**Kick-off: six-axis test rig for VR and AR headsets**

Test laboratories at headset makers want to know how late, how shaky and how far adrift a headset's picture is. We will build them a rig that wears the headset on an artificial head, looks into its displays with cameras for eyes, and moves that head in six axes. A second camera head stands still beside it, for tests at rest. Plan for 20 rigs a year.

**Motion**
- Travel: 450 x 600 mm level and 40 mm up and down. Level moves at 0.4 m/s and 4 m/s², vertical moves at 80 mm/s.
- Angles: turn ±150°, nod ±50°, tilt ±40°, each at 250°/s.
- Runs last up to eight hours, unattended.

**Headsets**
- Up to 1.5 kg, 200 mm wide, 110 mm high and 100 mm deep.
- Eye spacing from 58 to 72 mm, 100 pictures a second. Every picture must be tied to the head's position at that instant.
- Headsets find their place with cameras that look outwards. Block as little of their view as possible.
- The still head's height changes only between tests, over at least 500 mm.

**Site**
- An indoor booth: 2.1 x 1.7 m of floor, 2.3 m high, 450 kg at most.
- One 230 V, 16 A socket. The booth's door has a switch that must stop the rig.
- Electrical equipment to IEC 60204-1. After a stop or a power cut the head must not drop or nod over.

This is a premium product. Performance comes before cost, but we won't pay for what a test doesn't need.

We have a machine builder's usual shop and suppliers: foundries, moulders, printers, turning and milling shops, sheet metal, welding, grinding, extrusion, coating, electronics and the catalogues of drive and bearing makers.

---

**Carrying a head without standing in its view**

Two things shape the layout: a yaw of ±150° at any point of the travel, and a headset that must see the room. A hexapod can't yaw that far. An industrial arm can, but an error of 0.01° in a joint 800 mm away shifts the head by 0.14 mm, and turning and shifting get mixed. I want each motion on its own axis with its own encoder. An overhead gantry would put beams above the headset. So the linear axes lie low on a table, and a gimbal stands on them and carries the head from below.

From the floor up: a cabinet with the electronics, two x stages, a bridge with two y stages, a carriage with a short lift, then yaw, pitch and roll. I give the axes some reserve: 500 x 700 x 50 mm, ±170°, ±60° and ±45°, at 500 mm/s, 100 mm/s and 300°/s. The controller holds x and y to 5 m/s².

The three rotation axes meet in one point. The cameras' pupils lie 85 mm ahead of it and 12 mm below, so a nod also moves the eyes, as a neck does. The software has to subtract that.

**A table that stays flat under 450 kg**

Granite 100 mm thick and 1.36 m square weighs about 520 kg, which breaks the limit by itself. I take a 15 mm plate of 6061 tooling plate, about 75 kg, on a welded frame of 80 x 80 x 3 steel tube. The frame's pads are faced in one cut after welding, so the plate lies on a machined plane. A rail of 80 x 40 x 3 runs under each x stage. With 53 kg at the middle of its 1.21 m it bends by about 0.16 mm, before the plate helps.

**Linear axes**

One central x screw would be simpler. But the carriage stands up to 401 mm off centre, and its estimated 37 kg at 5 m/s² would twist the bridge with 74 N m. So there are two screws, 980 mm apart. At that worst place one stage moves 91% of the carriage and half of the 38 kg bridge: 53 kg x 5 = 265 N. A 400 W motor of 1.27 N m on a 20 mm lead gives 2π x 1.27 / 0.02 = 400 N, about 350 N after losses. At 500 mm/s it turns at 1,500 rpm.

The stage bodies are sawn from a 6063 extrusion. Rail seat, datum edge and ends are milled in one set-up. One stage of each pair is dowelled, with a round hole at one end and a slot at the other. Two round holes would fight over the spacing. The x dowels are 680 mm apart, and 0.02 mm of play aims the stage to 0.03 mrad. The other stage is set parallel to it. The stages' mounting holes are 5.8 mm wide. With the usual 5.5 the farthest screws of an x stage would have about 0.26 mm of room for an estimated scatter of 0.29; this leaves 0.41.

The bridge plate alone, with 360 mm of width beside its window and taken as 15 mm thick throughout, would sag about 1 mm under the carriage, and its grooves make that worse. Two box beams of 100 x 50 x 5 cut that to about 0.1 mm before the plate helps.

The lift carries about 26.6 kg, or 261 N. A 100 W motor with a brake drives a ball screw of 4 mm lead through a 1:1 belt and gives 420 N. That brake holds only as long as the belt does. So a second one, of the type used for pitch, sits on the screw itself, on a folded steel bracket under the carriage. The load asks 261 x 0.004 / 2π = 0.17 N m of it, and it holds 0.5. When x and y accelerate together, a sideways 7.1 m/s² on that mass, less than 0.4 m up, makes at most 75 N m. The guide blocks stand 78 mm apart, so four rails share 960 N, or 240 N a block against a rating of 6.37 kN.

**Which rotations need a gear**

I estimate the cradle's unbalance about the pitch axis at 0.7 kg m, mostly from the roll drive behind the head. At 5 m/s² this asks 3.5 N m of yaw, or 4.9 N m when x and y accelerate together. A direct-drive motor of 150 x 25 mm gives 9 N m without backlash, so yaw is direct, on a crossed-roller bearing. A slip ring in its bore means that nothing winds up.

Pitch must hold the same unbalance against gravity for hours: 0.7 x 9.81 = 6.9 N m, and up to 0.7 x √(9.81² + 5² + 5²) = 8.5 N m while x and y accelerate. The yaw motor's size would do, but it is 150 mm across and weighs 2.2 kg, and the yoke's tip is 94 mm high. A strain-wave unit of 80:1 with a 50 mm motor fits the tip and is rated here at 16 N m. The motor then turns at 4,000 rpm. Its 0.5 N m brake holds 40 N m at the head, so the head can't nod over without power. Padded stops meet 3.7° past the range.

Roll carries a nearly balanced head. Even 30 mm off the axis, 3.3 kg asks 1 N m, and a direct motor gives 2.4.

**Yoke and cradle**

A solid aluminium yoke of this outline, 104 mm deep, weighs 17 kg. Two 8 mm plates of 7075 with lattice webs between them put the metal at the outside, and the plates weigh 2.7 kg together. The solid one would bring the lift close to its rating. The cradle is built the same way from two 6 mm bows. A 100 mm deep headset, rolled by 45°, sweeps 230 mm from the pitch axis, and the cradle's back sweeps 238. The yoke's throat lies 252 mm below the axis.

**Heads and column**

Each camera slides 5 mm either way, for an eye spacing of 55 to 75 mm. A trigger board fires both cameras and returns an echo that latches the axes' positions.

The still head moves only between tests, so it gets no motor. It rides on an 80 x 80 slotted column with a clamping lever. Spring plungers give about 75 N of drag, so that the head doesn't fall when the lever is loose. With a 1.5 kg headset the slide weighs 43 N, and its hanging cable chain adds up to about 6 N. Two plungers at 60 N would give 50 N of drag, which these 49 N use up, so they are set to 90 N each. The column stands outside the table on a braced foot, which leaves about 120 mm between the bare helmet and the sweep of the gimbal.

**Making twenty a year**

Nothing here pays for a mould or a casting pattern. Sheet is laser-cut and folded, the gimbal's structure is mostly milled or turned, and the helmet, face rest and several guards are sintered in nylon powder. Motors, screws, rails, bearings, encoders, chains and cameras are bought. Cut edges can cut hands. So the rims of the top plate, bridge plate, carriage plate, yoke plates and cradle bows are broken by 0.5 mm. The edges of their openings and of all other plates are broken by hand before coating, which isn't drawn.

Cables run through energy chains with bends of at least 70 mm, seven times the thickest cable. Those for pitch, roll and the head pass the slip ring to plugs on the yoke, and those for roll and the head go on through the hollow pitch stub.

Assembly goes from the floor up: frame, control panel, side panels and doors, top plate, x stages, bridge, y stages, carriage, yaw, then cradle and head hung in the yoke, and last the column. Two front doors and a rear hatch give access to the electronics.

**Check against the brief**

- Travel, angles, speeds and acceleration: met by the ranges and ratings above.
- Eight-hour runs: to be tested. The steady loads worked out above are below the drives' rated values, but heat and wear aren't known.
- Headset of 1.5 kg and its size: met, with 22 mm left in the yoke.
- Eye spacing: met. Pictures: met, 120 a second. Tie between picture and position: provided for, its accuracy is to be tested.
- Outward view: free ahead and above. The yoke's tips stand beside the head and the table lies below it, and the column and the still head come into view at some headings. Whether this disturbs a headset is to be tested.
- Still head: met, 600 mm.
- Floor and height: met with the doors shut, about 1.82 x 1.49 m with the chain's bend and the mains cord, and 2.05 m with the helmet at the top. The cabinet's doors need another 0.5 m in front to open. That makes 1.99 m, and the booth has 1.7. Question to the buyer: can the booth's own door lie in front of them, and is it wide enough for both, which stand 1.2 m apart from hinge to hinge?
- Mass: met, about 360 to 400 kg, an estimate to be weighed.
- Socket: not shown yet. Four drives of 400 W and supplies of 1,000 and 200 W put out 2,800 W, against 3,680 VA. Losses and the drives' power factor come on top, so the input current at full load has to be worked out before release; short peaks are to be tested on the 16 A breaker.
- Stopping: missed. The switching is laid out, but x, y, yaw and roll still coast. Three stop buttons and the door switch open the safe torque off of all drives and drop the contactors. The front controls sit at 610 mm; IEC 60204-1 asks for 600. Conformity is to be tested.
- No drop, no nod: met by the brakes on lift and pitch. The lift's second brake sits on the screw, so it holds even when the belt has broken.
- 20 a year: met, without moulds or casting patterns; the stage bodies need an extrusion die. Cost: not costed.

Some weak spots remain. X, y, yaw and roll have no brake and coast after a trip, yaw without a hard stop. Before release they need braking that works without power, which the model doesn't have. Its torque and the distance that each axis still runs have to be worked out at full load and speed; whether they stop before someone at the door can reach them has to be tested. If the lift's belt breaks during a run, while the brakes are open, the head can sink by up to 51 mm onto the lower buffers. The lift's only encoder is on the motor, so the screw needs a sensor that notices the break and drops the screw's brake; it isn't in the model yet. Raising the still head with a headset on takes about 49 + 75 = 124 N, which is work for two hands. Its drag rests on an estimated friction, so its hold has to be tested. A 100 mm deep headset on the still head leaves only about 20 mm to the gimbal at the left end of x. After a trip x can run about 7 mm on to its buffers and 13 mm into them, which uses that up, so the column must move further out.

design.py (build123d, millimetres) builds the pieces and their assembly, and ends with product, the parts list, where each made piece names the folder of its shop programs. Its other words: bodies: what moves as one, the first standing still; joins: how the copies of a body hold; joints: a tree, each at 0 in the pose drawn; stops: copies that meet at the end of a range; loops: pins that close a linkage; couples: gears, screws, belts and cables; cables: drawn only; order: each copy with the way it comes from, and how far; show: about six seconds of the product at work; yearly: how many are made in a year; spec: the ratings, loads, sizes and flows of such a product; drives: what moves each axis; tools: tool points with their payload. Part 1 of 6:

FILE: design.py
"""Six-axis headset test rig: a camera head in a yaw, pitch and roll gimbal, on a lift and a ball-screw gantry, beside a helmet on a hand-set slide."""

import math

from build123d import *


UP, DOWN, RIGHT, LEFT, BACK, FRONT = (0, 0, 1), (0, 0, -1), (1, 0, 0), (-1, 0, 0), (0, 1, 0), (0, -1, 0)
BOTH = (-1, 1)
CUT = Mode.SUBTRACT


def corners(a, b):
    return [(i * a, j * b) for i in BOTH for j in BOTH]


def polar(r, angle):
    return r * math.cos(math.radians(angle)), r * math.sin(math.radians(angle))


def bolt_circle(d, count, start=0):
    return [polar(d / 2, start + k * 360 / count) for k in range(count)]


# Screws: ISO 261 pitches, ISO 273 clearance holes, heads to ISO 4762 and ISO 7380
# Those of the stages, lift and gimbal, but for the eyes' clamps, are set with medium thread glue
PITCH = {3: 0.5, 4: 0.7, 5: 0.8, 6: 1, 8: 1.25, 10: 1.5, 16: 2}
CLEAR = {3: 3.4, 4: 4.5, 5: 5.5, 6: 6.6, 8: 9, 10: 11}
CAP_HEAD = {3: 5.5, 4: 7, 5: 8.5, 6: 10, 8: 13, 16: 24}
BUTTON_HEAD = {3: 5.7, 4: 7.6, 5: 9.5, 6: 10.5, 8: 14}
KEY_AF = {3: 2.5, 4: 3, 5: 4, 6: 5, 8: 6, 10: 8, 16: 14}
LEAD_IN = 0.5
PILOT_PLAY, BOND_GAP, JOURNAL_GRIP = 0.04, 0.05, 0.01
PIN_D, PIN_L, PIN_HOLE = 8, 28, 7.98  # ISO 8734
DOWEL_D, DOWEL_L, DOWEL_TIGHT, DOWEL_SLIP = 4, 12, 3.98, 4.02  # ISO 8734
DOWEL_SLOT_L = 6  # a stage's far dowel stands in a slot along the travel, and only aims it
STATOR_BOND, STATOR_KEY, STATOR_KEY_DEEP, STATOR_KEY_L = 0.2, 6, 2, 12  # an elastic glue line, and a set screw in the stack's keyway for the torque
STOP_BOLTS = {"Short stop bolt": (20, 11, 8, 12), "Long stop bolt": (12, 15, 6, 9)}  # diameter and length of the sleeve and of the thread
CLINCH_HOLE, RIVET_NUT_HOLE, RIVET_NUT_HEAD, WASHER_T = {3: 4.2, 4: 5.4}, 7, 1, 0.8
CENTRE = [(0, 0)]

# The controller holds x and y to 5 m/s2, at which the cradle's unbalance asks 3.5 N m of the yaw motor's 9
X_RANGE, Y_RANGE, LIFT_RANGE, YAW_SWING, PITCH_SWING, ROLL_SWING = (-40, 460), (-555, 145), (-5, 45), 170, 60, 45

# Cabinet
CABINET_AT = (60, -30)
CABINET = 1370
TABLE_Z = 750
TABLE, TABLE_T = 1360, 15
TUBE, TUBE_WALL, TUBE_R = 80, 3, 6
PAD, PAD_W, PAD_T, PAD_STOCK = 60, {10: 30, 16: 50}, 16, 2  # all pads are faced in one cut after welding
FRAME_Z0, FRAME_Z1 = 60, TABLE_Z - TABLE_T - PAD_T
FRAME_MID, LEG_L = (FRAME_Z0 + FRAME_Z1) / 2, FRAME_Z1 - FRAME_Z0
LEG_AT = (CABINET - TUBE) / 2
BAY_W, BAY_H = CABINET - 2 * TUBE, LEG_L - 2 * TUBE
FOOT_PLATE_T, FOOT_D = 16, 80
POST, POST_WALL, POST_AT = 40, 3, 310
WIDE_BAY, NARROW_BAY = BAY_W / 2 + POST_AT - POST / 2, BAY_W / 2 - POST_AT - POST / 2
PANEL_T, PANEL_LIP, PANEL_GAP = 1.5, 30, 4
PANEL_SCREW_IN, PANEL_SCREW_Z = 20, (-180, 180)
MULLION_W, MULLION_D, MULLION_FLANGE, DOOR_T, DOOR_LIP = 176, 24, 14, 2, 20
DOOR_W = (BAY_W - MULLION_W) / 2 - 2 * PANEL_GAP
HINGE_Z, HINGE_HOLE_X, HINGE_HOLE_Y, HINGE_T, HINGE_PIN_Z = (-150, 150), 18, (-18, 18), 2, 5
LOCK_IN, PANEL_HOLE = 30, 22.3  # IEC 60947-5-1 panel hole
CONTROLS_Z = 610  # IEC 60204-1 asks for 600 over the floor
CONTROLS = {name: (x, CONTROLS_Z - FRAME_MID) for name, x in (("Isolator", -54), ("Reset button", 0), ("Stop button", 54))}
STATION, STATION_H, STATION_EAR, STATION_SCREWS, STATION_LEAD = 70, 55, 5, [(0, -44), (0, 44)], (-26, 26)
TABLE_STATION, COLUMN_STATION_Z = (680, -645), 990  # stop buttons over the table
X_GAUGE = 980
CROSS_RAIL_AT, BED_RAIL_W, BED_RAIL_AT = -240, 40, [s * X_GAUGE / 2 - CABINET_AT[1] for s in BOTH]
RIM_PADS = corners(640, 410) + [(0, -640), (0, 640)]
INNER_PADS = [(x, y) for x in (-232, 48, 328) for y in BED_RAIL_AT] + [(0, CROSS_RAIL_AT)]
TABLE_SCREWS = RIM_PADS + INNER_PADS
UPSTAND_H, UPSTAND_GAP = 36, 0.5
LIFTING_X, LIFTING_HOLE = 537, 52
LIFTING_POINTS = corners(LIFTING_X, LEG_AT)
SPARE_HOLES = [(-574 + x, row + y) for row in (-386, -222, 416) for x, y in corners(20, 18)] + [(-440, -283), (-550, -560), (-194, -585), (-194, -555)]
ENTRIES, ENTRY_L, ENTRY_W, ENTRY_SCREWS = [(-470, -388), (-470, 388)], 80, 32, [(-47, 0), (47, 0)]
CHAIN_ENTRY, SEAL_T, SEAL_LAP = (250, 552), 2, 2
NEAR_CABLES = [(-14, -5, 8), (4, 5, 8), (22, 0, 3), (-30, 7, 4), (-30, 0, 4), (-30, -7, 3)]  # place in the entry and diameter
FAR_CABLES = [(-14, 5, 8), (4, -5, 8), (22, 0, 3), (-30, 0, 5)]
GLAND_AT, FAN_AT, FAN_SCREWS = (450, -170), (-440, 140), corners(52.5, 52.5)  # M20 gland, 120 mm fan
REAR_SOCKETS = {"Interlock socket": (450, -100), "Network socket": (450, -40)}
HATCH, HATCH_LAP, HATCH_SCREWS = (740, 420), 24, corners(358, 198) + [(0, -198), (0, 198)]
LEG_EARTH, DOOR_EARTH, TABLE_EARTH, EARTH_H = 15, -12, (-400, -540), 12
LEG_EARTH_X = LEG_EARTH - (TUBE + DOOR_W) / 2 - PANEL_GAP

# Control panel: width, height, depth and places of its units
CONTROL_W, CONTROL_H, CONTROL_T = 1000, 625, 2
CONTROL_SCREW_X = (-470, 0, 470)
CONTROL_WINDOW, WINDOW_SIZE, EARTH_STUD = (65, 212), (120, 56, 12), (-470, -60)
EAR = 7
UNITS = {
    "Stage drive": (50, 160, 135, [(-400, 110), (-330, 110), (330, 110), (400, 110)]),
    "Gimbal drive": (110, 160, 135, [(210, 110)]),
    "Shunt regulator": (41, 94, 35, [(110, 60)]),
    "Motion controller": (200, 160, 110, [(-140, 110)]),
    "Analysis computer": (110, 160, 70, [(400, -150)]),
    "Supply 48 V": (105, 218, 63, [(250, -120)]),
    "Supply 24 V": (115, 215, 30, [(110, -125)]),
    "Safety relay": (45, 100, 110, [(0, -150)]),
    "Contactor": (45, 80, 90, [(-160, -150), (-80, -150)]),
    "Mains filter": (60, 90, 45, [(-250, -150)]),
    "Breaker": (36, 85, 70, [(-330, -150)]),
    "Terminal rail": (70, 50, 45, [(-420, -150)]),
}

# Ball-screw stage: x along the travel from the body's motor end, origin on the screw
STAGE_W, STAGE_WALL, STAGE_BASE, STAGE_FLOOR, STAGE_RIM = 56, 4, -31, -26, 4
X_LENGTH, Y_LENGTH = 800, 950
X_START, Y_START, Y_GAUGE = -292, -424, 280
X_MOUNTS = [(x, s * 13) for x in (40, 280, 520, 760) for s in BOTH]
Y_MOUNTS = [(x, s * 13) for x in (55, 335, 615, 895) for s in BOTH]
END_SCREWS = [(-23, -22.5), (23, -22.5)]
CHANNEL_W, DATUM_H, TONGUE_L, TONGUE_H, TONGUE_PLAY, RAIL_SHORT = 37, 1.5, 3, 3.5, 0.1, 8  # rail seat, datum edge, channel and both ends are milled in one set-up
RAIL_W, RAIL_H, RAIL_PITCH, RAIL_SINK = 15, 10, 40, 4.5  # miniature rail 15
BLOCK_L, BLOCK_W, GUIDE_H, BLOCK_SCREWS = 58.8, 32, 16, corners(12.5, 12.5)
SADDLE_L, SADDLE_W, SADDLE_AT, SADDLE_TOP, SADDLE_WING, SADDLE_GROOVE, SADDLE_CORE = 80, 80, 80, 29, 7, 17, 44
WING_SCREW_Y = 34.5
SADDLE_SCREWS, BRACKET_SCREWS = corners(20, WING_SCREW_Y), [(0, -WING_SCREW_Y), (0, WING_SCREW_Y)]
SLIDER_SCREWS = [(s * SADDLE_AT + x, y) for s in BOTH for x, y in SADDLE_SCREWS] + BRACKET_SCREWS
SADDLE_SEAT, SADDLE_CORE_L = 11.5, 44
BUFFER_H, BUFFER_Z = {"X buffer": 40, "Y buffer": 20}, (-9, 16)  # a pair takes the 11 J of x in 13 mm, and the 6 J of y in 7 mm, at 1.8 kN
BRACKET_L = 40
SCREW_D, SCREW_LEAD, NUT_D, NUT_FLANGE_T, NUT_SCREWS = 16, 20, 28, 10, corners(16, 9.5)
FIXED_T, FLOAT_T, END_W = 20, 16, 58
SHOULDER_X, SPIGOT_L, SPIGOT_D = -2, 2, 38
BEARING_SHIM = (24, 27.8, 0.3)  # its thickness is chosen for each stage, so that the housing nips the outer rings by 0.01 to 0.03
HOUSING_L, HOUSING_FOOT, HOUSING_SCREWS, COUPLING_ROOM = 60, 6, corners(24, 11), 34
COUPLING_D, COUPLING_AT, COUPLING_SCREW_R, COUPLING_SCREWS = 32, 8, 10.5, (5, 35)
FLANGE_T, FLANGE_SCREWS = 20, corners(16, 18.5)
MOTOR_X = -FIXED_T - HOUSING_L - FLANGE_T
MOTOR_W, MOTOR_L, MOTOR_PILOT, MOTOR_EAR, MOTOR_SCREWS = 55, 153, 40, 8, bolt_circle(63, 4, 45)  # 55 mm servo flange
SOCKET_X, SOCKETS, PLUG_L = -118, [(44, -14), (44, 14)], 60  # M23 connectors
COVER_T, COVER_Z, COVER_FLAT, COVER_DROP = 1.5, 25, 19.5, 7
SWITCH_IN, SWITCH_L, SWITCH_SCREW_X = {X_LENGTH: 36, Y_LENGTH: 14}, 28, (-7, 7)  # the saddle's wing trips a switch 1 to 5 past the range, before it meets the buffers
X_Z = TABLE_Z - STAGE_BASE
FIXED_BEARING, FLOATING_BEARING, LIFT_BEARING = (12, 28, 8), (10, 26, 8), (10, 22, 6)

# Bridge
AXIS_X, AXIS_Y = -103, 256
BRIDGE_W, BRIDGE_L, BRIDGE_T, BRIDGE_SEAT = 550, 1060, 15, 8
BRIDGE_Z = X_Z + SADDLE_TOP
BRIDGE_WINDOW, BRIDGE_SHELF, BRIDGE_EARTH = (190, 890), 80, (85, 542)
BEAM_W, BEAM_H, BEAM_WALL, BEAM_L, BEAM_SKIM = 100, 50, 5, 880, 0.5  # a box beam under each upper stage
BEAM_SCREWS = [(s * 37.5, 120 * k - 420) for s in BOTH for k in range(8)]
Y_Z = BRIDGE_Z + BRIDGE_SEAT - STAGE_BASE
DUCT_X, DUCT_W, DUCT_H, DUCT_WALL, DUCT_SCREWS = -250, 50, 30, 4, (-400, -150, 150, 400)
TROUGH_X, TROUGH_W, TROUGH_END = 225, 79, 520
CLEAT_X, CLEAT_SCREWS = (30, -195), [(0, -25), (0, 25)]

# Energy chains: pitch, width, height, bend radius, links
X_CHAIN = (46, 66, 36, 70, 13)
Y_CHAIN = (46, 75, 36, 70, 17)
COLUMN_CHAIN = (41, 66, 26, 99, 33)
CHAIN_BAR, CHAIN_BEND, CHAIN_SCREWS = 3, 40, (-10, 10)
X_CHAIN_END, X_CHAIN_Y, X_CHAIN_ARM = 410, 566, 300
Y_CHAIN_END = 36
COLUMN_CHAIN_X, COLUMN_CHAIN_Y, COLUMN_CHAIN_Z = -95, -107, (1082, 1535)
CHAIN_MOUNT, ANGLE_T, ANGLE_SCREWS = 15, 3, [(s * 12, BRIDGE_T / 2) for s in BOTH]
# Cables in the lower chain: diameter, place across it and toward its bend
Y_MOTOR_CABLES = [(8, across, -7) for across in (-22, -13, -4, 5)]
EARTH_CABLE, SWITCH_CABLE = (3, 12, -7), (3, 16.5, -7)
GIMBAL_CABLES = [(10, -21, 5), (9, -10.5, 5), (9, -0.5, 5), (9, 9.5, 5), (4, 22, -7), (4, 17, 5), (4, 22, 5)]

# Carriage and lift, about the yaw axis
CARRIAGE_Z, CARRIAGE_T, CARRIAGE_X, CARRIAGE_W = Y_Z + SADDLE_TOP, 15, (-180, 220), 260
BOX_H, BOX_T, BOX_IN, CHEEK_L = 57, 12, 98, 324
WALL_SCREWS = [(s * (BOX_IN + BOX_T / 2), z) for s in BOTH for z in (17, 43)]
CHEEK_SCREW_X = (-70, 70)
LIFT_BLOCK_Z = (-47, 31)  # two blocks on each rail
GUIDE_PLATE_W, GUIDE_PLATE_T, GUIDE_PLATE_SCREWS = 70, 10, [(s * 44, z) for s in BOTH for z in (14, 43)]
LIFT_LEG_W, LIFT_LEG_T, LIFT_LEG_H, LIFT_RAIL_L = 110, 10, 224, 220
LIFT_LEG_X, LIFT_RAIL_Y = BOX_IN - GUIDE_PLATE_T - GUIDE_H, (-17, 17)
LIFT_LEG_SCREW_Y, LIFT_BAR_SCREW_Y = (-45, 45), (-18, 18)
LIFT_BAR_Z, LIFT_BAR_T, SLEEVE_SCREWS = 20, 20, [(-26, 0), (26, 0)]
LIFT_LEAD, LIFT_NUT_D, LIFT_NUT_SCREWS = 4, 24, bolt_circle(34, 4, 45)
LIFT_MOTOR_Y, LIFT_MOTOR_SINK, LIFT_MOTOR_PILOT, LIFT_MOTOR_SCREWS = 60, 20, 30, bolt_circle(46, 2, 45)  # 40 mm servo flange
LIFT_MOTOR_L, LIFT_SHAFT_L = 110, 25
MOTOR_PLATE_T, MOTOR_PLATE_SCREWS, BELT_TAKE_UP = 10, [(-55, 111), (55, 111)], 2
RETAINER_T, RETAINER_SCREWS = 3, bolt_circle(32, 4)
PULLEY_D, PULLEY_Z, PULLEY_SCREW_Z, SHAFT_FLAT = 22.2, -LIFT_MOTOR_SINK - LIFT_SHAFT_L, 3.75, 3.5  # 24 teeth of 3 mm pitch
GUARD_SCREWS = [(-22, 22), (22, 22)]
LIFT_BRAKE_Z, LIFT_BRAKE_T, LIFT_BRAKE_SCREWS, LIFT_BRAKE_LEAD = -56, 4, corners(47, 12), (40, -50)  # a second brake, on the screw, holds the lift if the belt breaks
ROD_Y, ROD_L, ROD_PLATE_T, ROD_PLATE_SCREWS = 95, 160, 8, [(-15, 0), (15, 0)]
ROD_SINK, LIFT_BUFFER_T, LIFT_OVERRUN, STOP_SLEEVE_D = 11, 3, 1, 24
STOP_SLEEVE_L, STOP_SLEEVE_Z = LIFT_RANGE[1] - LIFT_RANGE[0] + LIFT_OVERRUN, LIFT_BUFFER_T + LIFT_OVERRUN - LIFT_RANGE[0]
LIFT_SWITCH_Z = 44.5  # the sleeve holds the switch closed, and leaves it halfway between either end of the range and its buffer
JUNCTION_AT, JUNCTION_H, JUNCTION_SCREWS, CARRIAGE_EARTH, COIL_AT, COIL_R = (-140, 45), 24, [(0, -14), (0, 14)], (-155, 80), (-145, -35), 28
POST_X, POST_T, POST_SCREWS = 182, 3, [(160, -7.5), (160, 7.5)]
TERMINAL_AT, TERMINAL_H, TERMINAL_SCREWS = (131, -62), 74, [(22, -35), (22, 30)]
STRIP_W, STRIP_L, STRIP_SCREWS = 12, 56, [(0, -34), (0, 34)]

# Yaw unit, from the underside of its base
YAW_Z, YAW_BASE, YAW_BASE_T = 992, 212, 20
YAW_D, YAW_TOP, YAW_LUG, YAW_LUG_H, YAW_LUG_SCREWS = 210, 68, 46, 24, corners(88, 88)
YAW_BEARING = (55, 120, 15)
YAW_BEARING_Z, YAW_OUTER_SCREWS, YAW_INNER_SCREWS = 9, bolt_circle(105, 8), bolt_circle(65, 8)
YAW_MOTOR = (150, 116, 98, 25, 7.5)  # stator outside and inside, rotor bore, stack, end winding
YAW_STACK_Z, YAW_PILOT = 32.5, 145
YAW_HUB_TOP, YAW_HUB_ROOM, YAW_BORE, YAW_TABLE_SCREWS = 66, 76, 44, bolt_circle(87, 8, 22.5)
YAW_TABLE_D, YAW_TABLE_Z, YAW_TABLE_TOP = 238, 69, 80
YAW_RING = (146, 154, 6)
YAW_LEAD_Y, YAW_KEY_Z = -19, YAW_STACK_Z + YAW_MOTOR[3] / 2
SOLE_PILOT, SOLE_PILOT_TOP, SOLE_DOWEL = 60, YAW_TABLE_TOP + 3, (0, 72)
SLIP_RING_D, SLIP_RING_FLANGE, SLIP_RING_FOOT, SLIP_RING_SCREWS = 38, 3, 32, bolt_circle(48, 3)
READER_L, READER_W, READER_T, READER_GAP, READER_SCREWS = 22, 20, 6, 0.3, [(16, -6), (16, 6)]

# Yoke, about the gimbal's centre
GIMBAL_Z = 1392
YOKE_FOOT = YAW_Z + YAW_TABLE_TOP - GIMBAL_Z
YOKE_OUT, YOKE_IN, YOKE_TOP, YOKE_THROAT, YOKE_OUT_R, YOKE_IN_R = 247, 200, 60, -252, 140, 115
YOKE_GAP, YOKE_T, YOKE_SINK = 88, 8, 4.5
SOLE_T, SOLE_SCREWS = 10, corners(30, 72)
GUSSET_Y, GUSSET_W, GUSSET_L, GUSSET_H, GUSSET_TOE, GUSSET_SCREW_X, GUSSET_SCREW_Z = 58, 18, 46, 47, 5, 38, 37
DECK_Z, DECK_T, DECK_SCREW_Y = -267, 8, (-117, -39, 39, 117)
TIE_D = 14
TIES = [(s * y, z) for s in BOTH for y, z in ((120, -304), (220, -225))]
WEB_Y, WEB_T, WEB_BARS, WEB_SCREW_Z = 233, 8, (-193, -133, -74), (-190, -133, -77)
TIP_H, TIP_OUT = 94, 245
CLAMP_SCREW_Y, TIP_SCREW_Y, TIP_SCREW_Z = 210, 234, 40
CLAMP_T = 14
TIP_DOWEL_Y = (CLAMP_SCREW_Y + TIP_SCREW_Y) / 2
INTERFACE_SCREWS = [(-8, WEB_BARS[0]), (14, WEB_BARS[2])]
HARNESS_X, HARNESS_REACH, HARNESS_ENDS = 30, 10, (-4, 16, 38)
HARNESS_SCREW = (HARNESS_X - HARNESS_REACH, WEB_BARS[0] - 1)

# Hollow strain wave unit 17: its flange seats on z = 0 and its output looks up
REDUCER_OD = 84  # flange diameter
REDUCER_FT = 7  # flange thickness
REDUCER_PCD = 74  # flange bolt circle
REDUCER_N = 12  # flange screws
REDUCER_HOLE = 3.5  # flange screw holes
REDUCER_BODY = 64  # body diameter below and above the flange, h7 below
REDUCER_DEPTH = 28.5  # body below the seat
REDUCER_OUTZ = 20  # output face above the seat
REDUCER_L = 56.5  # length of the hollow shaft, which is the length over all
REDUCER_BORE = 19  # free bore for cables
REDUCER_SHAFT = 24  # shaft diameter at the output
REDUCER_OUTD = 54  # output face diameter
REDUCER_OPCD = 40  # output bolt circle
REDUCER_ON = 12  # output threads
REDUCER_OM = 3  # output thread
REDUCER_IND = 32  # input end diameter, h7
REDUCER_IPCD = 25.5  # input bolt circle
REDUCER_IM = 3  # input threads, six, for a pulley or rotor

# Pitch drive, along y in the far tip
HUB_IN, HUB_OUT = 171, 181
OUTPUT_Y, OUTPUT_RECESS, OUTPUT_SINK, REDUCER_END = YOKE_IN - REDUCER_OUTZ, REDUCER_SHAFT + 5, 5, YOKE_IN + REDUCER_DEPTH
REDUCER_INPUT = OUTPUT_Y - 1 + REDUCER_L
INPUT_FLANGE_D, INPUT_FLANGE_Y = 36, REDUCER_INPUT + 2
REDUCER_SCREWS, OUTPUT_SCREWS, INPUT_SCREWS = bolt_circle(REDUCER_PCD, REDUCER_N), bolt_circle(REDUCER_OPCD, REDUCER_ON), bolt_circle(REDUCER_IPCD, 6)
PITCH_MOTOR, PITCH_STACK_Y = (50, 35, 26, 14, 4), 243
PITCH_STACK_END = PITCH_STACK_Y + PITCH_MOTOR[3]
ROTOR_SHAFT_END, BRAKE_FLAT, LEAD_SLOT = PITCH_STACK_END + 2.5, 2.5, 7
BRAKE_Y, BRAKE_L, BRAKE_SCREWS, BRAKE_PLATE_D, BRAKE_PLATE_SCREWS = PITCH_STACK_END + 12, 25, bolt_circle(40, 3, 90), 72, bolt_circle(63, 4, 45)
BRAKE_FLAT_Y = BRAKE_Y - 1

# Pitch bearing and encoder, in the near tip
STUB_D, STUB_BORE, STUB_PILOT, STUB_SCREWS = 40, 32, 38, bolt_circle(49, 4, 45)
PITCH_BEARING, PITCH_RING, PITCH_RING_Y = (40, 52, 7), (38, 48, 6), 231
JOURNAL_Y = (YOKE_IN + 1, YOKE_IN + 9)
CAP_T, CAP_BOSS, CAP_SCREWS = 4, 12, corners(31, 31)
GUARD_D, GUARD_RIBS = 58, 20
PITCH_PIN_R, PITCH_STOP_ANGLE = 36, 96
PIN_BUFFER = (PIN_D - 0.2, 20, 11)  # bore, diameter and length of the buffer on the stop pin
PITCH_POSE, PITCH_RATIO = 57, 80

# Cradle and head, about the gimbal's centre: x is the line of sight
BOW_OUT, BOW_IN, BOW_TIP, BOW_BACK, BOW_THROAT, BOW_OUT_R, BOW_IN_R = 197, 169, 40, -232, -176, 150, 105
BOW_GAP, BOW_T, BOW_SINK = 94, 6, 3
HUB_BACK, HUB_SCREW_X = -45, (-30, 28)
LATTICE_AT, LATTICE_ANGLE, LATTICE_L, LATTICE_T, LATTICE_SCREWS = (-52, 189), 22, 146, 8, (14, 132)
ROLL_W, ROLL_SCREWS = 144, [(x, s * 60) for x in (-187, -220) for s in BOTH]
HUB_DOWEL_X, ROLL_DOWELS = (-38, 35), [(-204, s * 60) for s in BOTH]
ROLL_BEARING, ROLL_BEARING_X = (20, 70, 12), -224
ROLL_OUTER_SCREWS, ROLL_INNER_SCREWS = bolt_circle(57, 6), bolt_circle(28, 6)
ROLL_MOTOR, ROLL_STACK_X, ROLL_RING = (85, 63, 51, 23, 5.5), -205.5, (61, 71, 6)
ROLL_BORE, ROLL_KEY_X, ROLL_STOPS = 16, -190, [(-66, 16), (66, 16)]
HEAD_BACK, HEAD_BACK_T, HEAD_PILOT, HEAD_SCREWS = -168, 8, 39, bolt_circle(50, 4, 45)
ARM_IN, ARM_T, ARM_TOP, ARM_BEAM = 44, 6, 27, -50
ARM_OUT = ARM_IN + ARM_T
ARM_HOLE_X, ARM_HOLE_Z, ARM_HOLE_PITCH, ARM_HOLES = -121, -65, 22.3, (15, 15, 15, 15, 14, 13, 11, 6.5)
UPRIGHT_HOLES = [(-156, 6), (-156, -17), (-155, -41), (-144, -61)]
BACK_SCREWS = [(HEAD_BACK + HEAD_BACK_T / 2, z) for z in (19, -29)]
TRAY_X, TRAY_TOP, TRAY_T = (-88, 50), -49, 10
POST_FOOT_SCREWS, TRAY_FRONT_SCREW, NOSE = [(-69, -54), (-59, -54)], (42, -54), (80, -57)
HELMET_POST_T, HELMET_SCREW, HELMET_LUG = 4, (-64, -14), 4
EYE_Y, EYE_Z, EYE_TRAVEL, EYE_SCREW_X = 32.5, -12, 10, (-36, -6)
CAMERA, CAMERA_L, CAMERA_SCREWS, LENS_L = 29, 42, [(-26, -6), (-16, 6)], 85
CAMERA_PLUG_L, FENCE_H = 12, 2
FACE_X, FACE_WALL, BROW_Z = LENS_L + 12, 4, (15, 45)  # a headset sits on brow and cheeks, ahead of the lenses
STRAP_SEAT_X, STRAP_SEAT_Z = -100, (-26, 14)
SHELF_X, SHELF_Z, SHELF_T, SHELF_SCREWS = -66, 22, 2, [(-80, -20), (-80, 20)]
BOARD_X, BOARD_L, BOARD_W, BOARD_T, BOARD_HOLES, STANDOFF_H = -30, 56, 60, 1.6, corners(23, 25), 6
BOARD_INLET, BOARD_OUTLETS = (-21, 0), [(0, -23), (0, 23)]
HELMET_WALL = 2.5
HELMET_ROWS = [(-68, -92, 98, 74), (-40, -93, 100, 75), (-10, -94, 100, 76), (15, -93, 95, 75), (40, -89, 84, 71), (60, -79, 70, 62), (75, -64, 53, 49), (85, -46, 34, 33), (91, -22, 10, 13)]  # z, back, brow, half width

# Column, about its own axis
COLUMN_X, COLUMN_L = -888, 1280
PROFILE, SLOT_AT, SLOT_W, SLOT_LIP, SLOT_DEEP = 80, 20, 8, 4.5, 12.2  # slot 8, series 40
HALF = PROFILE / 2
FOOT_L, BRACE_RISE = 384, 267
BRACE_L = BRACE_RISE * math.sqrt(2) + PROFILE
JOINT_PLATE_T, JOINT_PITCH = 5, 46
ANGLE_L, ANGLE_W, ANGLE_WALL, ANGLE_HOLES = 76, 76, 6, [(d, s * SLOT_AT) for d in (20, 60) for s in BOTH]
SIDE_ANGLE_X = 312
HANDLE_ENDS = ((75, 20), (225, 60))
CLIP_PITCH, CLIP_FIRST = 85, (-125, -140)
SLIDE_Z, SLIDE_H, SLIDE_IN, SLIDE_T, SLIDE_X, SLIDE_BACK_T, SLIDE_FRONT_T = 1513, 90, 45, 10, (-60, 42), 15, 6
SLIDE_PLAY, SLIDE_RANGE, KNOB_D = 0.2, (-175, 425), 25
PAD_SCREWS, SLIDE_BACK_SCREWS, SLIDE_FRONT_SCREWS = corners(SLOT_AT, 27), [(-52, -34), (-52, 34)], corners(50, 35)
SLIDE_SPARE_HOLES = [(x, z) for x in (-33, 0) for z in (-27, 0, 27)]
PLUNGERS, PLUNGER_L, GRIP_D, GRIP_L = [(0, -27), (0, 27)], 24, 22, 60  # 2 x 90 N on the column give about 75 N of drag against the 49 N of slide, headset and chain
LEVER_AT, LEVER_POSE = (SLOT_AT, 47), 25
HELMET_Z = 16
HOOD_T, HOOD_SCREWS, FINGER_SCREW, FINGER_L = 2, [(25, -30), (25, 25)], (-30, -3), 34
ANCHOR_SCREW_Z = (0, 50)


# ---------------------------------------------------------------- features

def at_x(x, points):
    return [(x, a, b) for a, b in points]


def at_y(y, points):
    return [(a, y, b) for a, b in points]


def at_z(z, points):
    return [(a, b, z) for a, b in points]


def shifted(points, a, b=0):
    return [(p + a, q + b) for p, q in points]


def facing(point, way):
    return Plane(origin=point, z_dir=way).location


def slab(points, start, end, plane=Plane.XY, mode=Mode.ADD):
    """Extrudes an outline from start to end over the plane. A corner's third number is its radius."""
    with BuildSketch(plane.offset(start)) as sketch:
        with BuildLine():
            Polyline(*[p[:2] for p in points], close=True)
        make_face()
        for x, y, r in (p for p in points if len(p) > 2 and p[2]):
            fillet(sketch.vertices().sort_by_distance((x, y, 0))[0], r)
    extrude(sketch.sketch, amount=end - start, dir=plane.z_dir, mode=mode)


def oblong(a0, a1, b0, b1, r=0):
    return [(a0, b0, r), (a1, b0, r), (a1, b1, r), (a0, b1, r)]


def mirrored(half):
    return [*half, *((-p[0], *p[1:]) for p in reversed(half))]


def block(x0, x1, y0, y1, z0, z1, r=0, mode=Mode.ADD):
    slab(oblong(x0, x1, y0, y1, r), z0, z1, mode=mode)


def plate(length, width, z0, z1, r=0, at=(0, 0), mode=Mode.ADD):
    block(at[0] - length / 2, at[0] + length / 2, at[1] - width / 2, at[1] + width / 2, z0, z1, r, mode)


def break_rims(piece, axis=Axis.Z):
    """Breaks both rims of a plate, before it gets its openings. The smaller breaks made by hand aren't drawn."""
    for k in (0, -1):
        chamfer(piece.edges().group_by(axis)[k], 0.5)


def slots(points, length, width, z0, z1, angle=0, plane=Plane.XY):
    with BuildSketch(plane.offset(z0)) as sketch:
        with Locations(*points):
            SlotOverall(length, width, rotation=angle)
    extrude(sketch.sketch, amount=z1 - z0, dir=plane.z_dir, mode=CUT)


def turned(points, axis=Axis.Z, mode=Mode.ADD):
    """Revolves a section of (diameter, place along the axis)."""
    across = Vector(UP if axis == Axis.X else RIGHT)
    with BuildSketch(Plane(origin=(0, 0, 0), x_dir=across, z_dir=across.cross(axis.direction))) as sketch:
        with BuildLine():
            Polyline(*[(d / 2, h) for d, h in points], close=True)
        make_face()
    revolve(sketch.sketch, axis=axis, mode=mode)


def sleeve(bore, d, start, end, axis=Axis.Z, mode=Mode.ADD):
    turned([(bore, start), (d, start), (d, end), (bore, end)], axis, mode)


def bosses(points, way, d, length, mode=Mode.ADD):
    with Locations(*[facing(p, way) for p in points]):
        Cylinder(d / 2, abs(length), align=(Align.CENTER, Align.CENTER, Align.MIN if length > 0 else Align.MAX), mode=mode)


def holes(points, way, d, depth):
    """Holes in a face that looks that way."""
    bosses(points, way, d, -depth, CUT)


def cones(points, way, mouth, d):
    with Locations(*[facing(p, way) for p in points]):
        Cone(d / 2, mouth / 2, (mouth - d) / 2, align=(Align.CENTER, Align.CENTER, Align.MAX), mode=CUT)


def tapped(points, way, m, engaged):
    """Tapped holes with run-out beyond a screw that goes in so far."""
    holes(points, way, m, math.ceil(engaged + 3.2 * PITCH[m]))


def dowel_holes(points, way):
    """Reamed blind holes that grip half of a dowel."""
    holes(points, way, DOWEL_TIGHT, DOWEL_L / 2 + 1)


def stator_key_hole(point, way, wall):
    holes([point], way, STATOR_KEY + 1, wall - STATOR_KEY_L + STATOR_KEY_DEEP)
    tapped([point], way, STATOR_KEY, wall)


def counterbored(points, way, m, sink, depth):
    holes(points, way, CLEAR[m], depth)
    holes(points, way, CAP_HEAD[m] + 1, sink)


def countersunk(points, way, m, depth):
    holes(points, way, CLEAR[m], depth)
    cones(points, way, 2.24 * m, CLEAR[m])  # ISO 10642


def seat(point, way, d, depth):
    """A bore that fits, with its lead-in."""
    holes([point], way, d, depth)
    cones([point], way, d + 2 * LEAD_IN, d)


def hexagon(af, z0, z1, mode=Mode.ADD):
    slab([polar(af / math.sqrt(3), 60 * k) for k in range(6)], z0, z1, mode=mode)


def folded(path, t, start, end, plane):
    """Sheet that lies left of the path, bent at each corner to an inside radius of one thickness."""
    ways = [(Vector(b) - Vector(a)).normalized() for a, b in zip(path, path[1:])]
    near, far = [], []
    for point, before, after in zip(path, [ways[0], *ways], [*ways, ways[-1]]):
        turn = before.cross(after).Z
        radii = (0, 0) if abs(turn) < 1e-6 else (2 * t, t) if turn > 0 else (t, 2 * t)
        other = Vector(point) + Vector(UP).cross(before + after) * (t / (1 + before.dot(after)))
        near.append((*point, radii[0]))
        far.append((other.X, other.Y, radii[1]))
    slab(near + far[::-1], start, end, plane)


def window(triangle, rib, r, start, end, plane=Plane.XY):
    """A triangular opening between ribs whose middle lines are the triangle's sides."""
    a, b, c = map(Vector, triangle)
    sides = [(b - c).length, (c - a).length, (a - b).length]
    middle = (a * sides[0] + b * sides[1] + c * sides[2]) / sum(sides)
    inradius = (b - a).cross(c - a).length / sum(sides)
    inner = [middle + (p - middle) * (1 - rib / 2 / inradius) for p in (a, b, c)]
    slab([(p.X, p.Y, r) for p in inner], start, end, plane, CUT)


def square_tube(size, wall, r, length):
    plate(size, size, -length / 2, length / 2, r)
    plate(size - 2 * wall, size - 2 * wall, -length / 2, length / 2, r - wall, mode=CUT)


def tray(width, height, t, lip):
    """A panel with its face on z = 0 and four lips folded back."""
    for span, across, plane in ((width, height, Plane.XZ), (height, width, Plane.YZ)):
        reach = across / 2 - 3 * t
        folded([(span / 2, -lip), (span / 2, 0), (-span / 2, 0), (-span / 2, -lip)], t, -reach, reach, plane)


def side_panel(bay):
    width = bay - 2 * RIVET_NUT_HEAD
    tray(width, BAY_H - 2 * PANEL_GAP, PANEL_T, PANEL_LIP)
    for s in BOTH:
        holes([(s * width / 2, z, -PANEL_SCREW_IN) for z in PANEL_SCREW_Z], (s, 0, 0), CLEAR[6], PANEL_T)


def unit_screws():
    return [(x, y + s * (height / 2 + EAR)) for _, height, _, places in UNITS.values() for x, y in places for s in BOTH]


def rail_holes(length):
    count = int((length - 20) // RAIL_PITCH) + 1
    return [((k - (count - 1) / 2) * RAIL_PITCH, 0) for k in range(count)]


def switch_places(length):
    return SWITCH_IN[length], length - SWITCH_IN[length]


def reader_screws(ring):
    return shifted(READER_SCREWS, ring[1] / 2 + READER_GAP)


def stage_dowels(mounts):
    return [(mounts[1][0] + 20, mounts[1][1]), (mounts[-1][0] - 20, mounts[-1][1])]


def stage_section(stock=0):
    grooves = [(STAGE_W / 2 - inset, z + rise) for z in (-17, -10) for inset, rise in ((0, 0), (1, 0), (1, 3), (0, 3))]
    inner, channel = STAGE_W / 2 - STAGE_WALL, CHANNEL_W / 2 - stock
    return mirrored([(STAGE_W / 2, STAGE_BASE), *grooves, (STAGE_W / 2, STAGE_RIM), (inner, STAGE_RIM), (inner, -18), (channel, -18), (channel, STAGE_FLOOR + DATUM_H + stock)])


def profile_section():
    """Outline and voids of the slotted profile."""
    def around(points):
        return [[(x * c - y * s, x * s + y * c) for x, y in points] for c, s in ((1, 0), (0, 1), (-1, 0), (0, -1))]

    slot = mirrored([(-SLOT_W / 2, 0), (-SLOT_W / 2, SLOT_LIP), (-10, SLOT_LIP), (-10, 7), (-5, SLOT_DEEP)])
    side = [(1 - HALF, 1 - HALF), (3.5 - HALF, -HALF), *shifted(slot, -SLOT_AT, -HALF), *shifted(slot, SLOT_AT, -HALF), (HALF - 3.5, -HALF)]
    core = mirrored([(-14, -17), (-14, -24), (-6.5, -31.5), (-6.5, -36)])
    corner = [(-36, -36), (-32.5, -36), (-32.5, -32.5), (-36, -32.5)]
    port = shifted([polar(3.6, 45 * k) for k in range(8)], -SLOT_AT, -SLOT_AT)
    return sum(around(side), []), [sum(around(core), []), *around(corner), *around(port)]


def slotted_profile(start, end):
    outline, voids = profile_section()
    slab(outline, start, end)
    for void in voids:
        slab(void, start, end, mode=CUT)


# ---------------------------------------------------------------- cabinet

def make_leg():
    with BuildPart() as leg:
        square_tube(TUBE, TUBE_WALL, TUBE_R, LEG_L)
        line = [(PANEL_SCREW_IN - TUBE / 2, z) for z in PANEL_SCREW_Z]
        holes(at_x(TUBE / 2, line), RIGHT, RIVET_NUT_HOLE, TUBE_WALL)
        holes(at_y(TUBE / 2, line), BACK, RIVET_NUT_HOLE, TUBE_WALL)
    return leg.part


def make_hinge_leg():
    with BuildPart() as leg:
        square_tube(TUBE, TUBE_WALL, TUBE_R, LEG_L)
        holes([(PANEL_SCREW_IN - TUBE / 2, TUBE / 2, z) for z in PANEL_SCREW_Z], BACK, RIVET_NUT_HOLE, TUBE_WALL)
        tapped([(LEG_EARTH, TUBE / 2, 0)], BACK, 4, TUBE_WALL)
        tapped([((TUBE + PANEL_GAP) / 2 - HINGE_HOLE_X, -TUBE / 2, z + dz) for z in HINGE_Z for dz in HINGE_HOLE_Y], FRONT, 4, TUBE_WALL)
    return leg.part


def make_frame_rail():
    with BuildPart() as rail:
        square_tube(TUBE, TUBE_WALL, TUBE_R, BAY_W)
        holes([(0, TUBE / 2, s * LIFTING_X) for s in BOTH], BACK, 18, TUBE_WALL)  # vents, and room for the lifting screws
    return rail.part


def make_cross_rail():
    with BuildPart() as rail:
        square_tube(TUBE, TUBE_WALL, TUBE_R, BAY_W)
        holes([(0, -TUBE / 2, x) for x in CONTROL_SCREW_X], FRONT, RIVET_NUT_HOLE, TUBE_WALL)
    return rail.part


def make_bed_rail():  # carries the top plate under a lower stage
    with BuildPart() as rail:
        plate(TUBE, BED_RAIL_W, -BAY_W / 2, BAY_W / 2, TUBE_R)
        plate(TUBE - 2 * TUBE_WALL, BED_RAIL_W - 2 * TUBE_WALL, -BAY_W / 2, BAY_W / 2, TUBE_R - TUBE_WALL, mode=CUT)
        holes([(TUBE / 2, 0, 0)], RIGHT, 8, TUBE_WALL)  # vent
    return rail.part


def make_upstand():  # closes the cabinet between the frame and the top plate
    half = BAY_W / 2 - PANEL_T
    with BuildPart() as strip:
        block(-PANEL_T / 2, PANEL_T / 2, -half, half, -UPSTAND_H, 0)
    return strip.part


def make_side_upstand():
    with BuildPart() as strip:
        block(-PANEL_T / 2, PANEL_T / 2, -BAY_W / 2, BAY_W / 2, -UPSTAND_H, 0)
        for y, width in ((CROSS_RAIL_AT, TUBE), *((y, BED_RAIL_W) for y in BED_RAIL_AT)):
            plate(PANEL_T, width + 2 * UPSTAND_GAP, -UPSTAND_H, 2 * UPSTAND_GAP - PAD_T, at=(0, y), mode=CUT)
    return strip.part


def make_side_post():
    with BuildPart() as post:
        square_tube(POST, POST_WALL, 2 * POST_WALL, BAY_H)
        for s in BOTH:
            holes([(0, s * POST / 2, z) for z in PANEL_SCREW_Z], (0, s, 0), RIVET_NUT_HOLE, POST_WALL)
    return post.part


def make_foot_plate():
    with BuildPart() as foot:
        plate(TUBE, TUBE, 0, FOOT_PLATE_T, TUBE_R)
        tapped([(0, 0, FOOT_PLATE_T)], UP, 16, FOOT_PLATE_T)
    return foot.part


def make_table_pad(m=10):
    with BuildPart() as pad:
        plate(PAD, PAD_W[m], 0, PAD_T, 4)
        tapped([(0, 0, PAD_T)], UP, m, PAD_T)
    return pad.part


def make_lifting_pad():
    return make_table_pad(16)


def make_cabinet_floor():
    with BuildPart() as floor:
        plate(2 * LEG_AT, 2 * LEG_AT, 0, PANEL_T)
        for leg in corners(LEG_AT, LEG_AT):
            plate(TUBE + 20, TUBE + 20, 0, PANEL_T, 5, leg, CUT)
    return floor.part


def make_mullion():
    side, ledge = MULLION_W / 2, DOOR_T - MULLION_D
    with BuildPart() as mullion:
        folded(mirrored([(side + MULLION_FLANGE, ledge), (side, ledge), (side, 0)]), DOOR_T, -BAY_H / 2, BAY_H / 2, Plane.XZ)  # the doors shut on its flanges
        holes(at_z(0, CONTROLS.values()), UP, PANEL_HOLE, DOOR_T)
    return mullion.part


def make_door():
    with BuildPart() as door:
        tray(DOOR_W, BAY_H - 2 * PANEL_GAP, DOOR_T, DOOR_LIP)
        holes([(HINGE_HOLE_X - (DOOR_W + PANEL_GAP) / 2, z + dz, 0) for z in HINGE_Z for dz in HINGE_HOLE_Y], UP, CLINCH_HOLE[4], DOOR_T)
        holes([(-DOOR_W / 2, 0, DOOR_EARTH)], LEFT, CLINCH_HOLE[4], DOOR_T)
        holes([(DOOR_W / 2 - LOCK_IN, 0, 0)], UP, PANEL_HOLE, DOOR_T)
    return door.part


def make_wide_panel():
    with BuildPart() as panel:
        side_panel(WIDE_BAY)
    return panel.part


def make_narrow_panel():
    with BuildPart() as panel:
        side_panel(NARROW_BAY)
    return panel.part


def make_rear_panel():
    with BuildPart() as panel:
        side_panel(BAY_W)
        holes(at_z(0, [GLAND_AT]), UP, 20.3, PANEL_T)
        holes(at_z(0, REAR_SOCKETS.values()), UP, PANEL_HOLE, PANEL_T)
        plate(HATCH[0] - 2 * HATCH_LAP, HATCH[1] - 2 * HATCH_LAP, -PANEL_T, 0, 20, mode=CUT)
        holes(at_z(0, HATCH_SCREWS), UP, CLINCH_HOLE[4], PANEL_T)
    return panel.part


def make_service_hatch():
    with BuildPart() as hatch:
        plate(*HATCH, 0, PANEL_T, 10)
        holes(at_z(PANEL_T, HATCH_SCREWS), UP, 5, PANEL_T)
        slots([(x, -160 + 14 * k) for x in (100, 250) for k in range(8)], 120, 6, 0, PANEL_T)  # air inlet
    return hatch.part


def make_fan_panel():
    with BuildPart() as panel:
        side_panel(BAY_W)
        holes(at_z(0, shifted(FAN_SCREWS, *FAN_AT)), UP, CLEAR[4], PANEL_T)
        slots(shifted([(0, 10 * k) for k in range(-5, 6)], *FAN_AT), 90, 6, -PANEL_T, 0)  # air outlet
    return panel.part


def make_control_panel():
    with BuildPart() as panel:
        plate(CONTROL_W, CONTROL_H, -CONTROL_T, 0, 5)
        plate(*WINDOW_SIZE[:2], -CONTROL_T, 0, WINDOW_SIZE[2], CONTROL_WINDOW, CUT)
        holes([(x, s * (BAY_H + TUBE) / 2, 0) for x in CONTROL_SCREW_X for s in BOTH], UP, CLEAR[6], CONTROL_T)
        holes(at_z(0, [EARTH_STUD, *unit_screws()]), UP, CLINCH_HOLE[4], CONTROL_T)
    return panel.part


def table_angles():
    """Angle brackets between the column's foot and the top plate."""
    return [Pos(SIDE_ANGLE_X, s * HALF) * Rot(0, 0, s * 90) for s in BOTH] + [Pos(HALF + FOOT_L, 0)]


def make_top_plate():  # tooling plate, sold with both faces milled
    with BuildPart() as table:
        plate(TABLE, TABLE, -TABLE_T, 0, 10, CABINET_AT)
        break_rims(table)
        countersunk(at_z(0, shifted(TABLE_SCREWS, *CABINET_AT)), UP, 10, TABLE_T)
        holes(at_z(0, shifted(LIFTING_POINTS, *CABINET_AT)), UP, LIFTING_HOLE, TABLE_T)
        slots([*ENTRIES, CHAIN_ENTRY], ENTRY_L, ENTRY_W, -TABLE_T, 0)
        tapped(at_z(0, [p for s in BOTH for p in shifted(X_MOUNTS, X_START, s * X_GAUGE / 2)]), UP, 5, TABLE_T)
        holes(at_z(0, shifted(stage_dowels(X_MOUNTS), X_START, -X_GAUGE / 2)), UP, DOWEL_TIGHT, TABLE_T)
        tapped([(X_CHAIN_END, X_CHAIN_Y + y, 0) for y in CHAIN_SCREWS], UP, 4, TABLE_T)
        tapped(at_z(0, shifted(STATION_SCREWS, *TABLE_STATION)), UP, 6, TABLE_T)
        holes(at_z(0, shifted([STATION_LEAD], *TABLE_STATION)), UP, 10, TABLE_T)
        tapped(at_z(0, [p for entry in (*ENTRIES, CHAIN_ENTRY) for p in shifted(ENTRY_SCREWS, *entry)]), UP, 4, TABLE_T)
        tapped([(Pos(COLUMN_X, 0) * angle * Pos(*p)).position for angle in table_angles() for p in ANGLE_HOLES], UP, 8, TABLE_T)
        tapped(at_z(0, SPARE_HOLES), UP, 6, TABLE_T)
        tapped(at_z(-TABLE_T, [TABLE_EARTH]), DOWN, 4, 6)
    return table.part


def make_cable_entry():
    with BuildPart() as entry:
        plate(ENTRY_L + 26, ENTRY_W + 10, 0, 10, 4)
        slots(CENTRE, ENTRY_L, ENTRY_W, 0, 10)
        slots(CENTRE, ENTRY_L + 2 * SEAL_LAP, ENTRY_W + 2 * SEAL_LAP, 0, SEAL_T)  # clamps the membrane
        counterbored(at_z(10, ENTRY_SCREWS), UP, 4, 4, 10)
        holes([(10 * k, ENTRY_W, 5) for k in range(-2, 3)], BACK, 4, ENTRY_W)  # eyes for the ties that relieve the cables; the ties aren't drawn
    return entry.part


# ---------------------------------------------------------------- stages and bridge

def make_stage_body(length, mounts, switch_side):
    near_dowel, far_dowel = stage_dowels(mounts)
    with BuildPart() as body:
        slab(stage_section(), 0, length, Plane.YZ)
        block(0, length, -RAIL_W / 2, CHANNEL_W / 2, STAGE_FLOOR, STAGE_FLOOR + DATUM_H, mode=CUT)  # the rail is pushed against the lands that stay
        for x in (0, *(x for x, _ in mounts[::2]), length):
            plate(24, CHANNEL_W, STAGE_FLOOR, STAGE_FLOOR + DATUM_H, 4.5, (x, 0), CUT)
        holes(at_z(STAGE_FLOOR, [near_dowel]), UP, DOWEL_SLIP, 5)
        slots([far_dowel], DOWEL_SLOT_L, DOWEL_SLIP, STAGE_BASE, STAGE_FLOOR)
        tapped(at_z(STAGE_FLOOR, shifted(rail_holes(length - RAIL_SHORT), length / 2)), UP, 3, 5)
        holes(at_z(STAGE_FLOOR, mounts), UP, 5.8, 5)  # the coarse row of ISO 273, for the scatter over the stage's length
        tapped(at_x(0, END_SCREWS), LEFT, 4, 10)
        tapped(at_x(length, END_SCREWS), RIGHT, 4, 10)
        tapped([(x + dx, switch_side * STAGE_W / 2, 0) for x in switch_places(length) for dx in SWITCH_SCREW_X], (0, switch_side, 0), 3, STAGE_WALL)
    return body.part


def make_x_stage_body():
    return make_stage_body(X_LENGTH, X_MOUNTS, 1)


def make_y_stage_body():
    return make_stage_body(Y_LENGTH, Y_MOUNTS, -1)

def make_stage_cover(length):
    with BuildPart() as cover:
        folded(mirrored([(-COVER_FLAT - COVER_DROP, COVER_Z - COVER_DROP), (-COVER_FLAT, COVER_Z)]), COVER_T, -FIXED_T, length + FLOAT_T, Plane.YZ)
        holes(cover_screws(length), UP, CLEAR[3], COVER_T)
    return cover.part


def cover_screws(length):
    return [(x, s * 10, COVER_Z + COVER_T) for x in (-FIXED_T / 2, length + FLOAT_T / 2) for s in BOTH]


def make_x_stage_cover():
    return make_stage_cover(X_LENGTH)


def make_y_stage_cover():
    return make_stage_cover(Y_LENGTH)


def end_outline():
    crown = COVER_FLAT - 1
    return mirrored([(END_W / 2 - 1, STAGE_BASE + 0.5), (END_W / 2 - 1, COVER_Z + crown + 1 - END_W / 2), (crown, COVER_Z)])


def end_tongue(x0, x1):
    """Pilots a bearing block on the rail's seat and in the milled channel."""
    half = (CHANNEL_W - TONGUE_PLAY) / 2
    block(x0, x1, -half, half, STAGE_FLOOR, STAGE_FLOOR + TONGUE_H)


def make_fixed_bearing_block():
    with BuildPart() as end:
        slab(end_outline(), -FIXED_T, 0, Plane.YZ)
        seat((-FIXED_T, 0, 0), LEFT, FIXED_BEARING[1], FIXED_T + SHOULDER_X)  # two 7001 bearings
        holes([(0, 0, 0)], RIGHT, 24, FIXED_T)
        counterbored(at_x(-FIXED_T, END_SCREWS), LEFT, 4, 5, FIXED_T)
        tapped(at_x(-FIXED_T, HOUSING_SCREWS), LEFT, 4, 10)
        end_tongue(0, TONGUE_L)
        tapped([(x, y, COVER_Z) for x, y, _ in cover_screws(0)[:2]], UP, 3, 6.5)
    return end.part


def make_floating_bearing_block():
    with BuildPart() as end:
        slab(end_outline(), 0, FLOAT_T, Plane.YZ)
        seat((0, 0, 0), LEFT, FLOATING_BEARING[1], FLOAT_T - 3)  # 6000 bearing
        counterbored(at_x(FLOAT_T, END_SCREWS), RIGHT, 4, 5, FLOAT_T)
        end_tongue(-TONGUE_L, 0)
        tapped([(x, y, COVER_Z) for x, y, _ in cover_screws(0)[2:]], UP, 3, 6.5)
    return end.part


def make_coupling_housing():
    with BuildPart() as housing:
        slab(oblong(-END_W / 2, END_W / 2, -22.5, 22.5, 2), -HOUSING_FOOT, 0, Plane.YZ)
        slab(oblong(-20, 20, -22.5, 22.5, 2), -HOUSING_L, -HOUSING_FOOT, Plane.YZ)
        bosses([(0, 0, 0)], RIGHT, FIXED_BEARING[1] - PILOT_PLAY, SPIGOT_L - BEARING_SHIM[2])  # clamps the outer rings through the shim
        bosses([(-HOUSING_L, 0, 0)], LEFT, SPIGOT_D - 0.15, SPIGOT_L)  # the bellows takes this play
        holes([(-HOUSING_L - SPIGOT_L, 0, 0)], LEFT, COUPLING_ROOM, HOUSING_L - 12)
        holes([(SPIGOT_L, 0, 0)], RIGHT, 24, HOUSING_L)
        holes([(COUPLING_AT + COUPLING_SCREWS[1] - FLANGE_T - HOUSING_L, 20, COUPLING_SCREW_R)], BACK, 5.5, 20)  # key hole in line with the coupling's second clamp screw
        holes(at_x(0, HOUSING_SCREWS), RIGHT, CLEAR[4], HOUSING_FOOT)
        tapped(at_x(-HOUSING_L, FLANGE_SCREWS), LEFT, 3, 9)
    return housing.part


def make_motor_flange():
    with BuildPart() as flange:
        slab(oblong(-MOTOR_W / 2, MOTOR_W / 2, -MOTOR_W / 2, MOTOR_W / 2, 5), 0, FLANGE_T, Plane.YZ)
        seat((0, 0, 0), LEFT, MOTOR_PILOT, 3)
        seat((FLANGE_T, 0, 0), RIGHT, SPIGOT_D, FLANGE_T)
        counterbored(at_x(0, FLANGE_SCREWS), LEFT, 3, 4, FLANGE_T)
        tapped(at_x(0, MOTOR_SCREWS), LEFT, 5, 12)
        holes([(COUPLING_AT + COUPLING_SCREWS[0], MOTOR_W / 2, COUPLING_SCREW_R)], BACK, 5.5, MOTOR_W / 2)  # key hole in line with the coupling's clamp screw
    return flange.part


def winged_block(length, bottom):
    plate(length, SADDLE_CORE, bottom, SADDLE_WING)
    plate(length, SADDLE_W, SADDLE_WING, SADDLE_TOP)
    plate(length, END_W, SADDLE_GROOVE, SADDLE_TOP, mode=CUT)  # the cover passes here


def make_saddle():
    bottom = STAGE_FLOOR + GUIDE_H
    with BuildPart() as saddle:
        winged_block(SADDLE_L, bottom)
        plate(SADDLE_L, SCREW_D + 2, bottom, SCREW_D / 2 + 1, mode=CUT)
        for s in BOTH:
            block(s * SADDLE_CORE_L / 2, s * SADDLE_L, -END_W / 2, END_W / 2, bottom, SADDLE_TOP, 4.5, CUT)  # overrun: the wings pass beside the end blocks
        counterbored(at_z(SADDLE_GROOVE, BLOCK_SCREWS), UP, 3, SADDLE_GROOVE - SADDLE_SEAT, SADDLE_GROOVE - bottom)
        tapped(at_z(SADDLE_TOP, SADDLE_SCREWS), UP, 5, 11)
    return saddle.part


def make_nut_bracket():  # its two screws are tightened last, after a run over the stroke has centred it
    with BuildPart() as bracket:
        winged_block(BRACKET_L, STAGE_FLOOR + RAIL_H + 0.5)
        seat((-BRACKET_L / 2, 0, 0), LEFT, NUT_D, BRACKET_L)
        tapped(at_x(-BRACKET_L / 2, NUT_SCREWS), LEFT, 4, 10)
        tapped(at_z(SADDLE_TOP, BRACKET_SCREWS), UP, 5, 11)
    return bracket.part


def cleat_places():
    return [(x, X_CHAIN_Y - (Y_MOTOR_CABLES[0][1] + Y_MOTOR_CABLES[-1][1]) / 2) for x in CLEAT_X]


def make_bridge_plate():
    with BuildPart() as bridge:
        block(-BRIDGE_W / 2, BRIDGE_W / 2, -BRIDGE_L / 2, BRIDGE_L / 2 + BRIDGE_SHELF, 0, BRIDGE_T, 3)
        break_rims(bridge)
        plate(*BRIDGE_WINDOW, 0, BRIDGE_T, 6, mode=CUT)
        for x, width, end in ((-Y_GAUGE / 2, END_W + 2, BRIDGE_L), (Y_GAUGE / 2, END_W + 2, BRIDGE_L), (TROUGH_X, TROUGH_W, TROUGH_END)):
            block(x - width / 2, x + width / 2, -BRIDGE_L, end, BRIDGE_SEAT, BRIDGE_T, 9, CUT)
        counterbored(at_z(BRIDGE_T, [p for s in BOTH for p in shifted(SLIDER_SCREWS, 0, s * X_GAUGE / 2)]), UP, 5, 6, BRIDGE_T)
        tapped([(s * Y_GAUGE / 2 + v, Y_START + u, BRIDGE_SEAT) for s in BOTH for u, v in Y_MOUNTS], UP, 5, BRIDGE_SEAT)
        holes([(-Y_GAUGE / 2 - v, Y_START + u, BRIDGE_SEAT) for u, v in stage_dowels(Y_MOUNTS)], UP, DOWEL_TIGHT, BRIDGE_SEAT)
        tapped(at_z(BRIDGE_T, [p for s in BOTH for p in shifted(BEAM_SCREWS, s * Y_GAUGE / 2)]), UP, 5, BRIDGE_T)
        tapped([(TROUGH_X + x, Y_CHAIN_END, BRIDGE_SEAT) for x in CHAIN_SCREWS], UP, 4, BRIDGE_SEAT)
        tapped(at_z(BRIDGE_T, [BRIDGE_EARTH, *(p for at in cleat_places() for p in shifted(CLEAT_SCREWS, *at))]), UP, 4, BRIDGE_T)
        holes([(DUCT_X, y, BRIDGE_T) for y in DUCT_SCREWS], UP, CLEAR[4], BRIDGE_T)
        tapped(at_x(BRIDGE_W / 2, shifted(ANGLE_SCREWS, X_CHAIN_Y)), RIGHT, 5, 9)
    return bridge.part


def make_bridge_beam():
    bottom = BEAM_SKIM - BEAM_H
    with BuildPart() as beam:
        plate(BEAM_W, BEAM_L, bottom, 0)
        plate(BEAM_W - 2 * BEAM_WALL, BEAM_L, bottom + BEAM_WALL, BEAM_SKIM - BEAM_WALL, mode=CUT)
        holes(at_z(0, BEAM_SCREWS), UP, CLEAR[5], BEAM_WALL)
        holes(at_z(bottom, BEAM_SCREWS), DOWN, 12, BEAM_WALL)  # for screw and driver
    return beam.part


def make_cable_duct():
    with BuildPart() as duct:
        plate(DUCT_W, BRIDGE_L, 0, DUCT_H)
        plate(DUCT_W - 2 * DUCT_WALL, BRIDGE_L, DUCT_WALL, DUCT_H - DUCT_WALL, mode=CUT)
        tapped([(0, y, 0) for y in DUCT_SCREWS], DOWN, 4, DUCT_WALL)
    return duct.part


def make_chain_angle():
    top, reach = TABLE_Z + 2 * X_CHAIN[3] - BRIDGE_Z, X_CHAIN_ARM - BRIDGE_W / 2
    with BuildPart() as angle:
        folded([(reach + 12, top), (0, top), (0, 0)], ANGLE_T, -20, 20, Plane.XZ)
        holes(at_x(0, ANGLE_SCREWS), LEFT, CLEAR[5], ANGLE_T)
        holes([(reach, y, top) for y in CHAIN_SCREWS], UP, CLINCH_HOLE[4], ANGLE_T)
    return angle.part


# ---------------------------------------------------------------- carriage and lift

def carriage_screws():
    return [(s * Y_GAUGE / 2 + v, u) for s in BOTH for u, v in SLIDER_SCREWS]
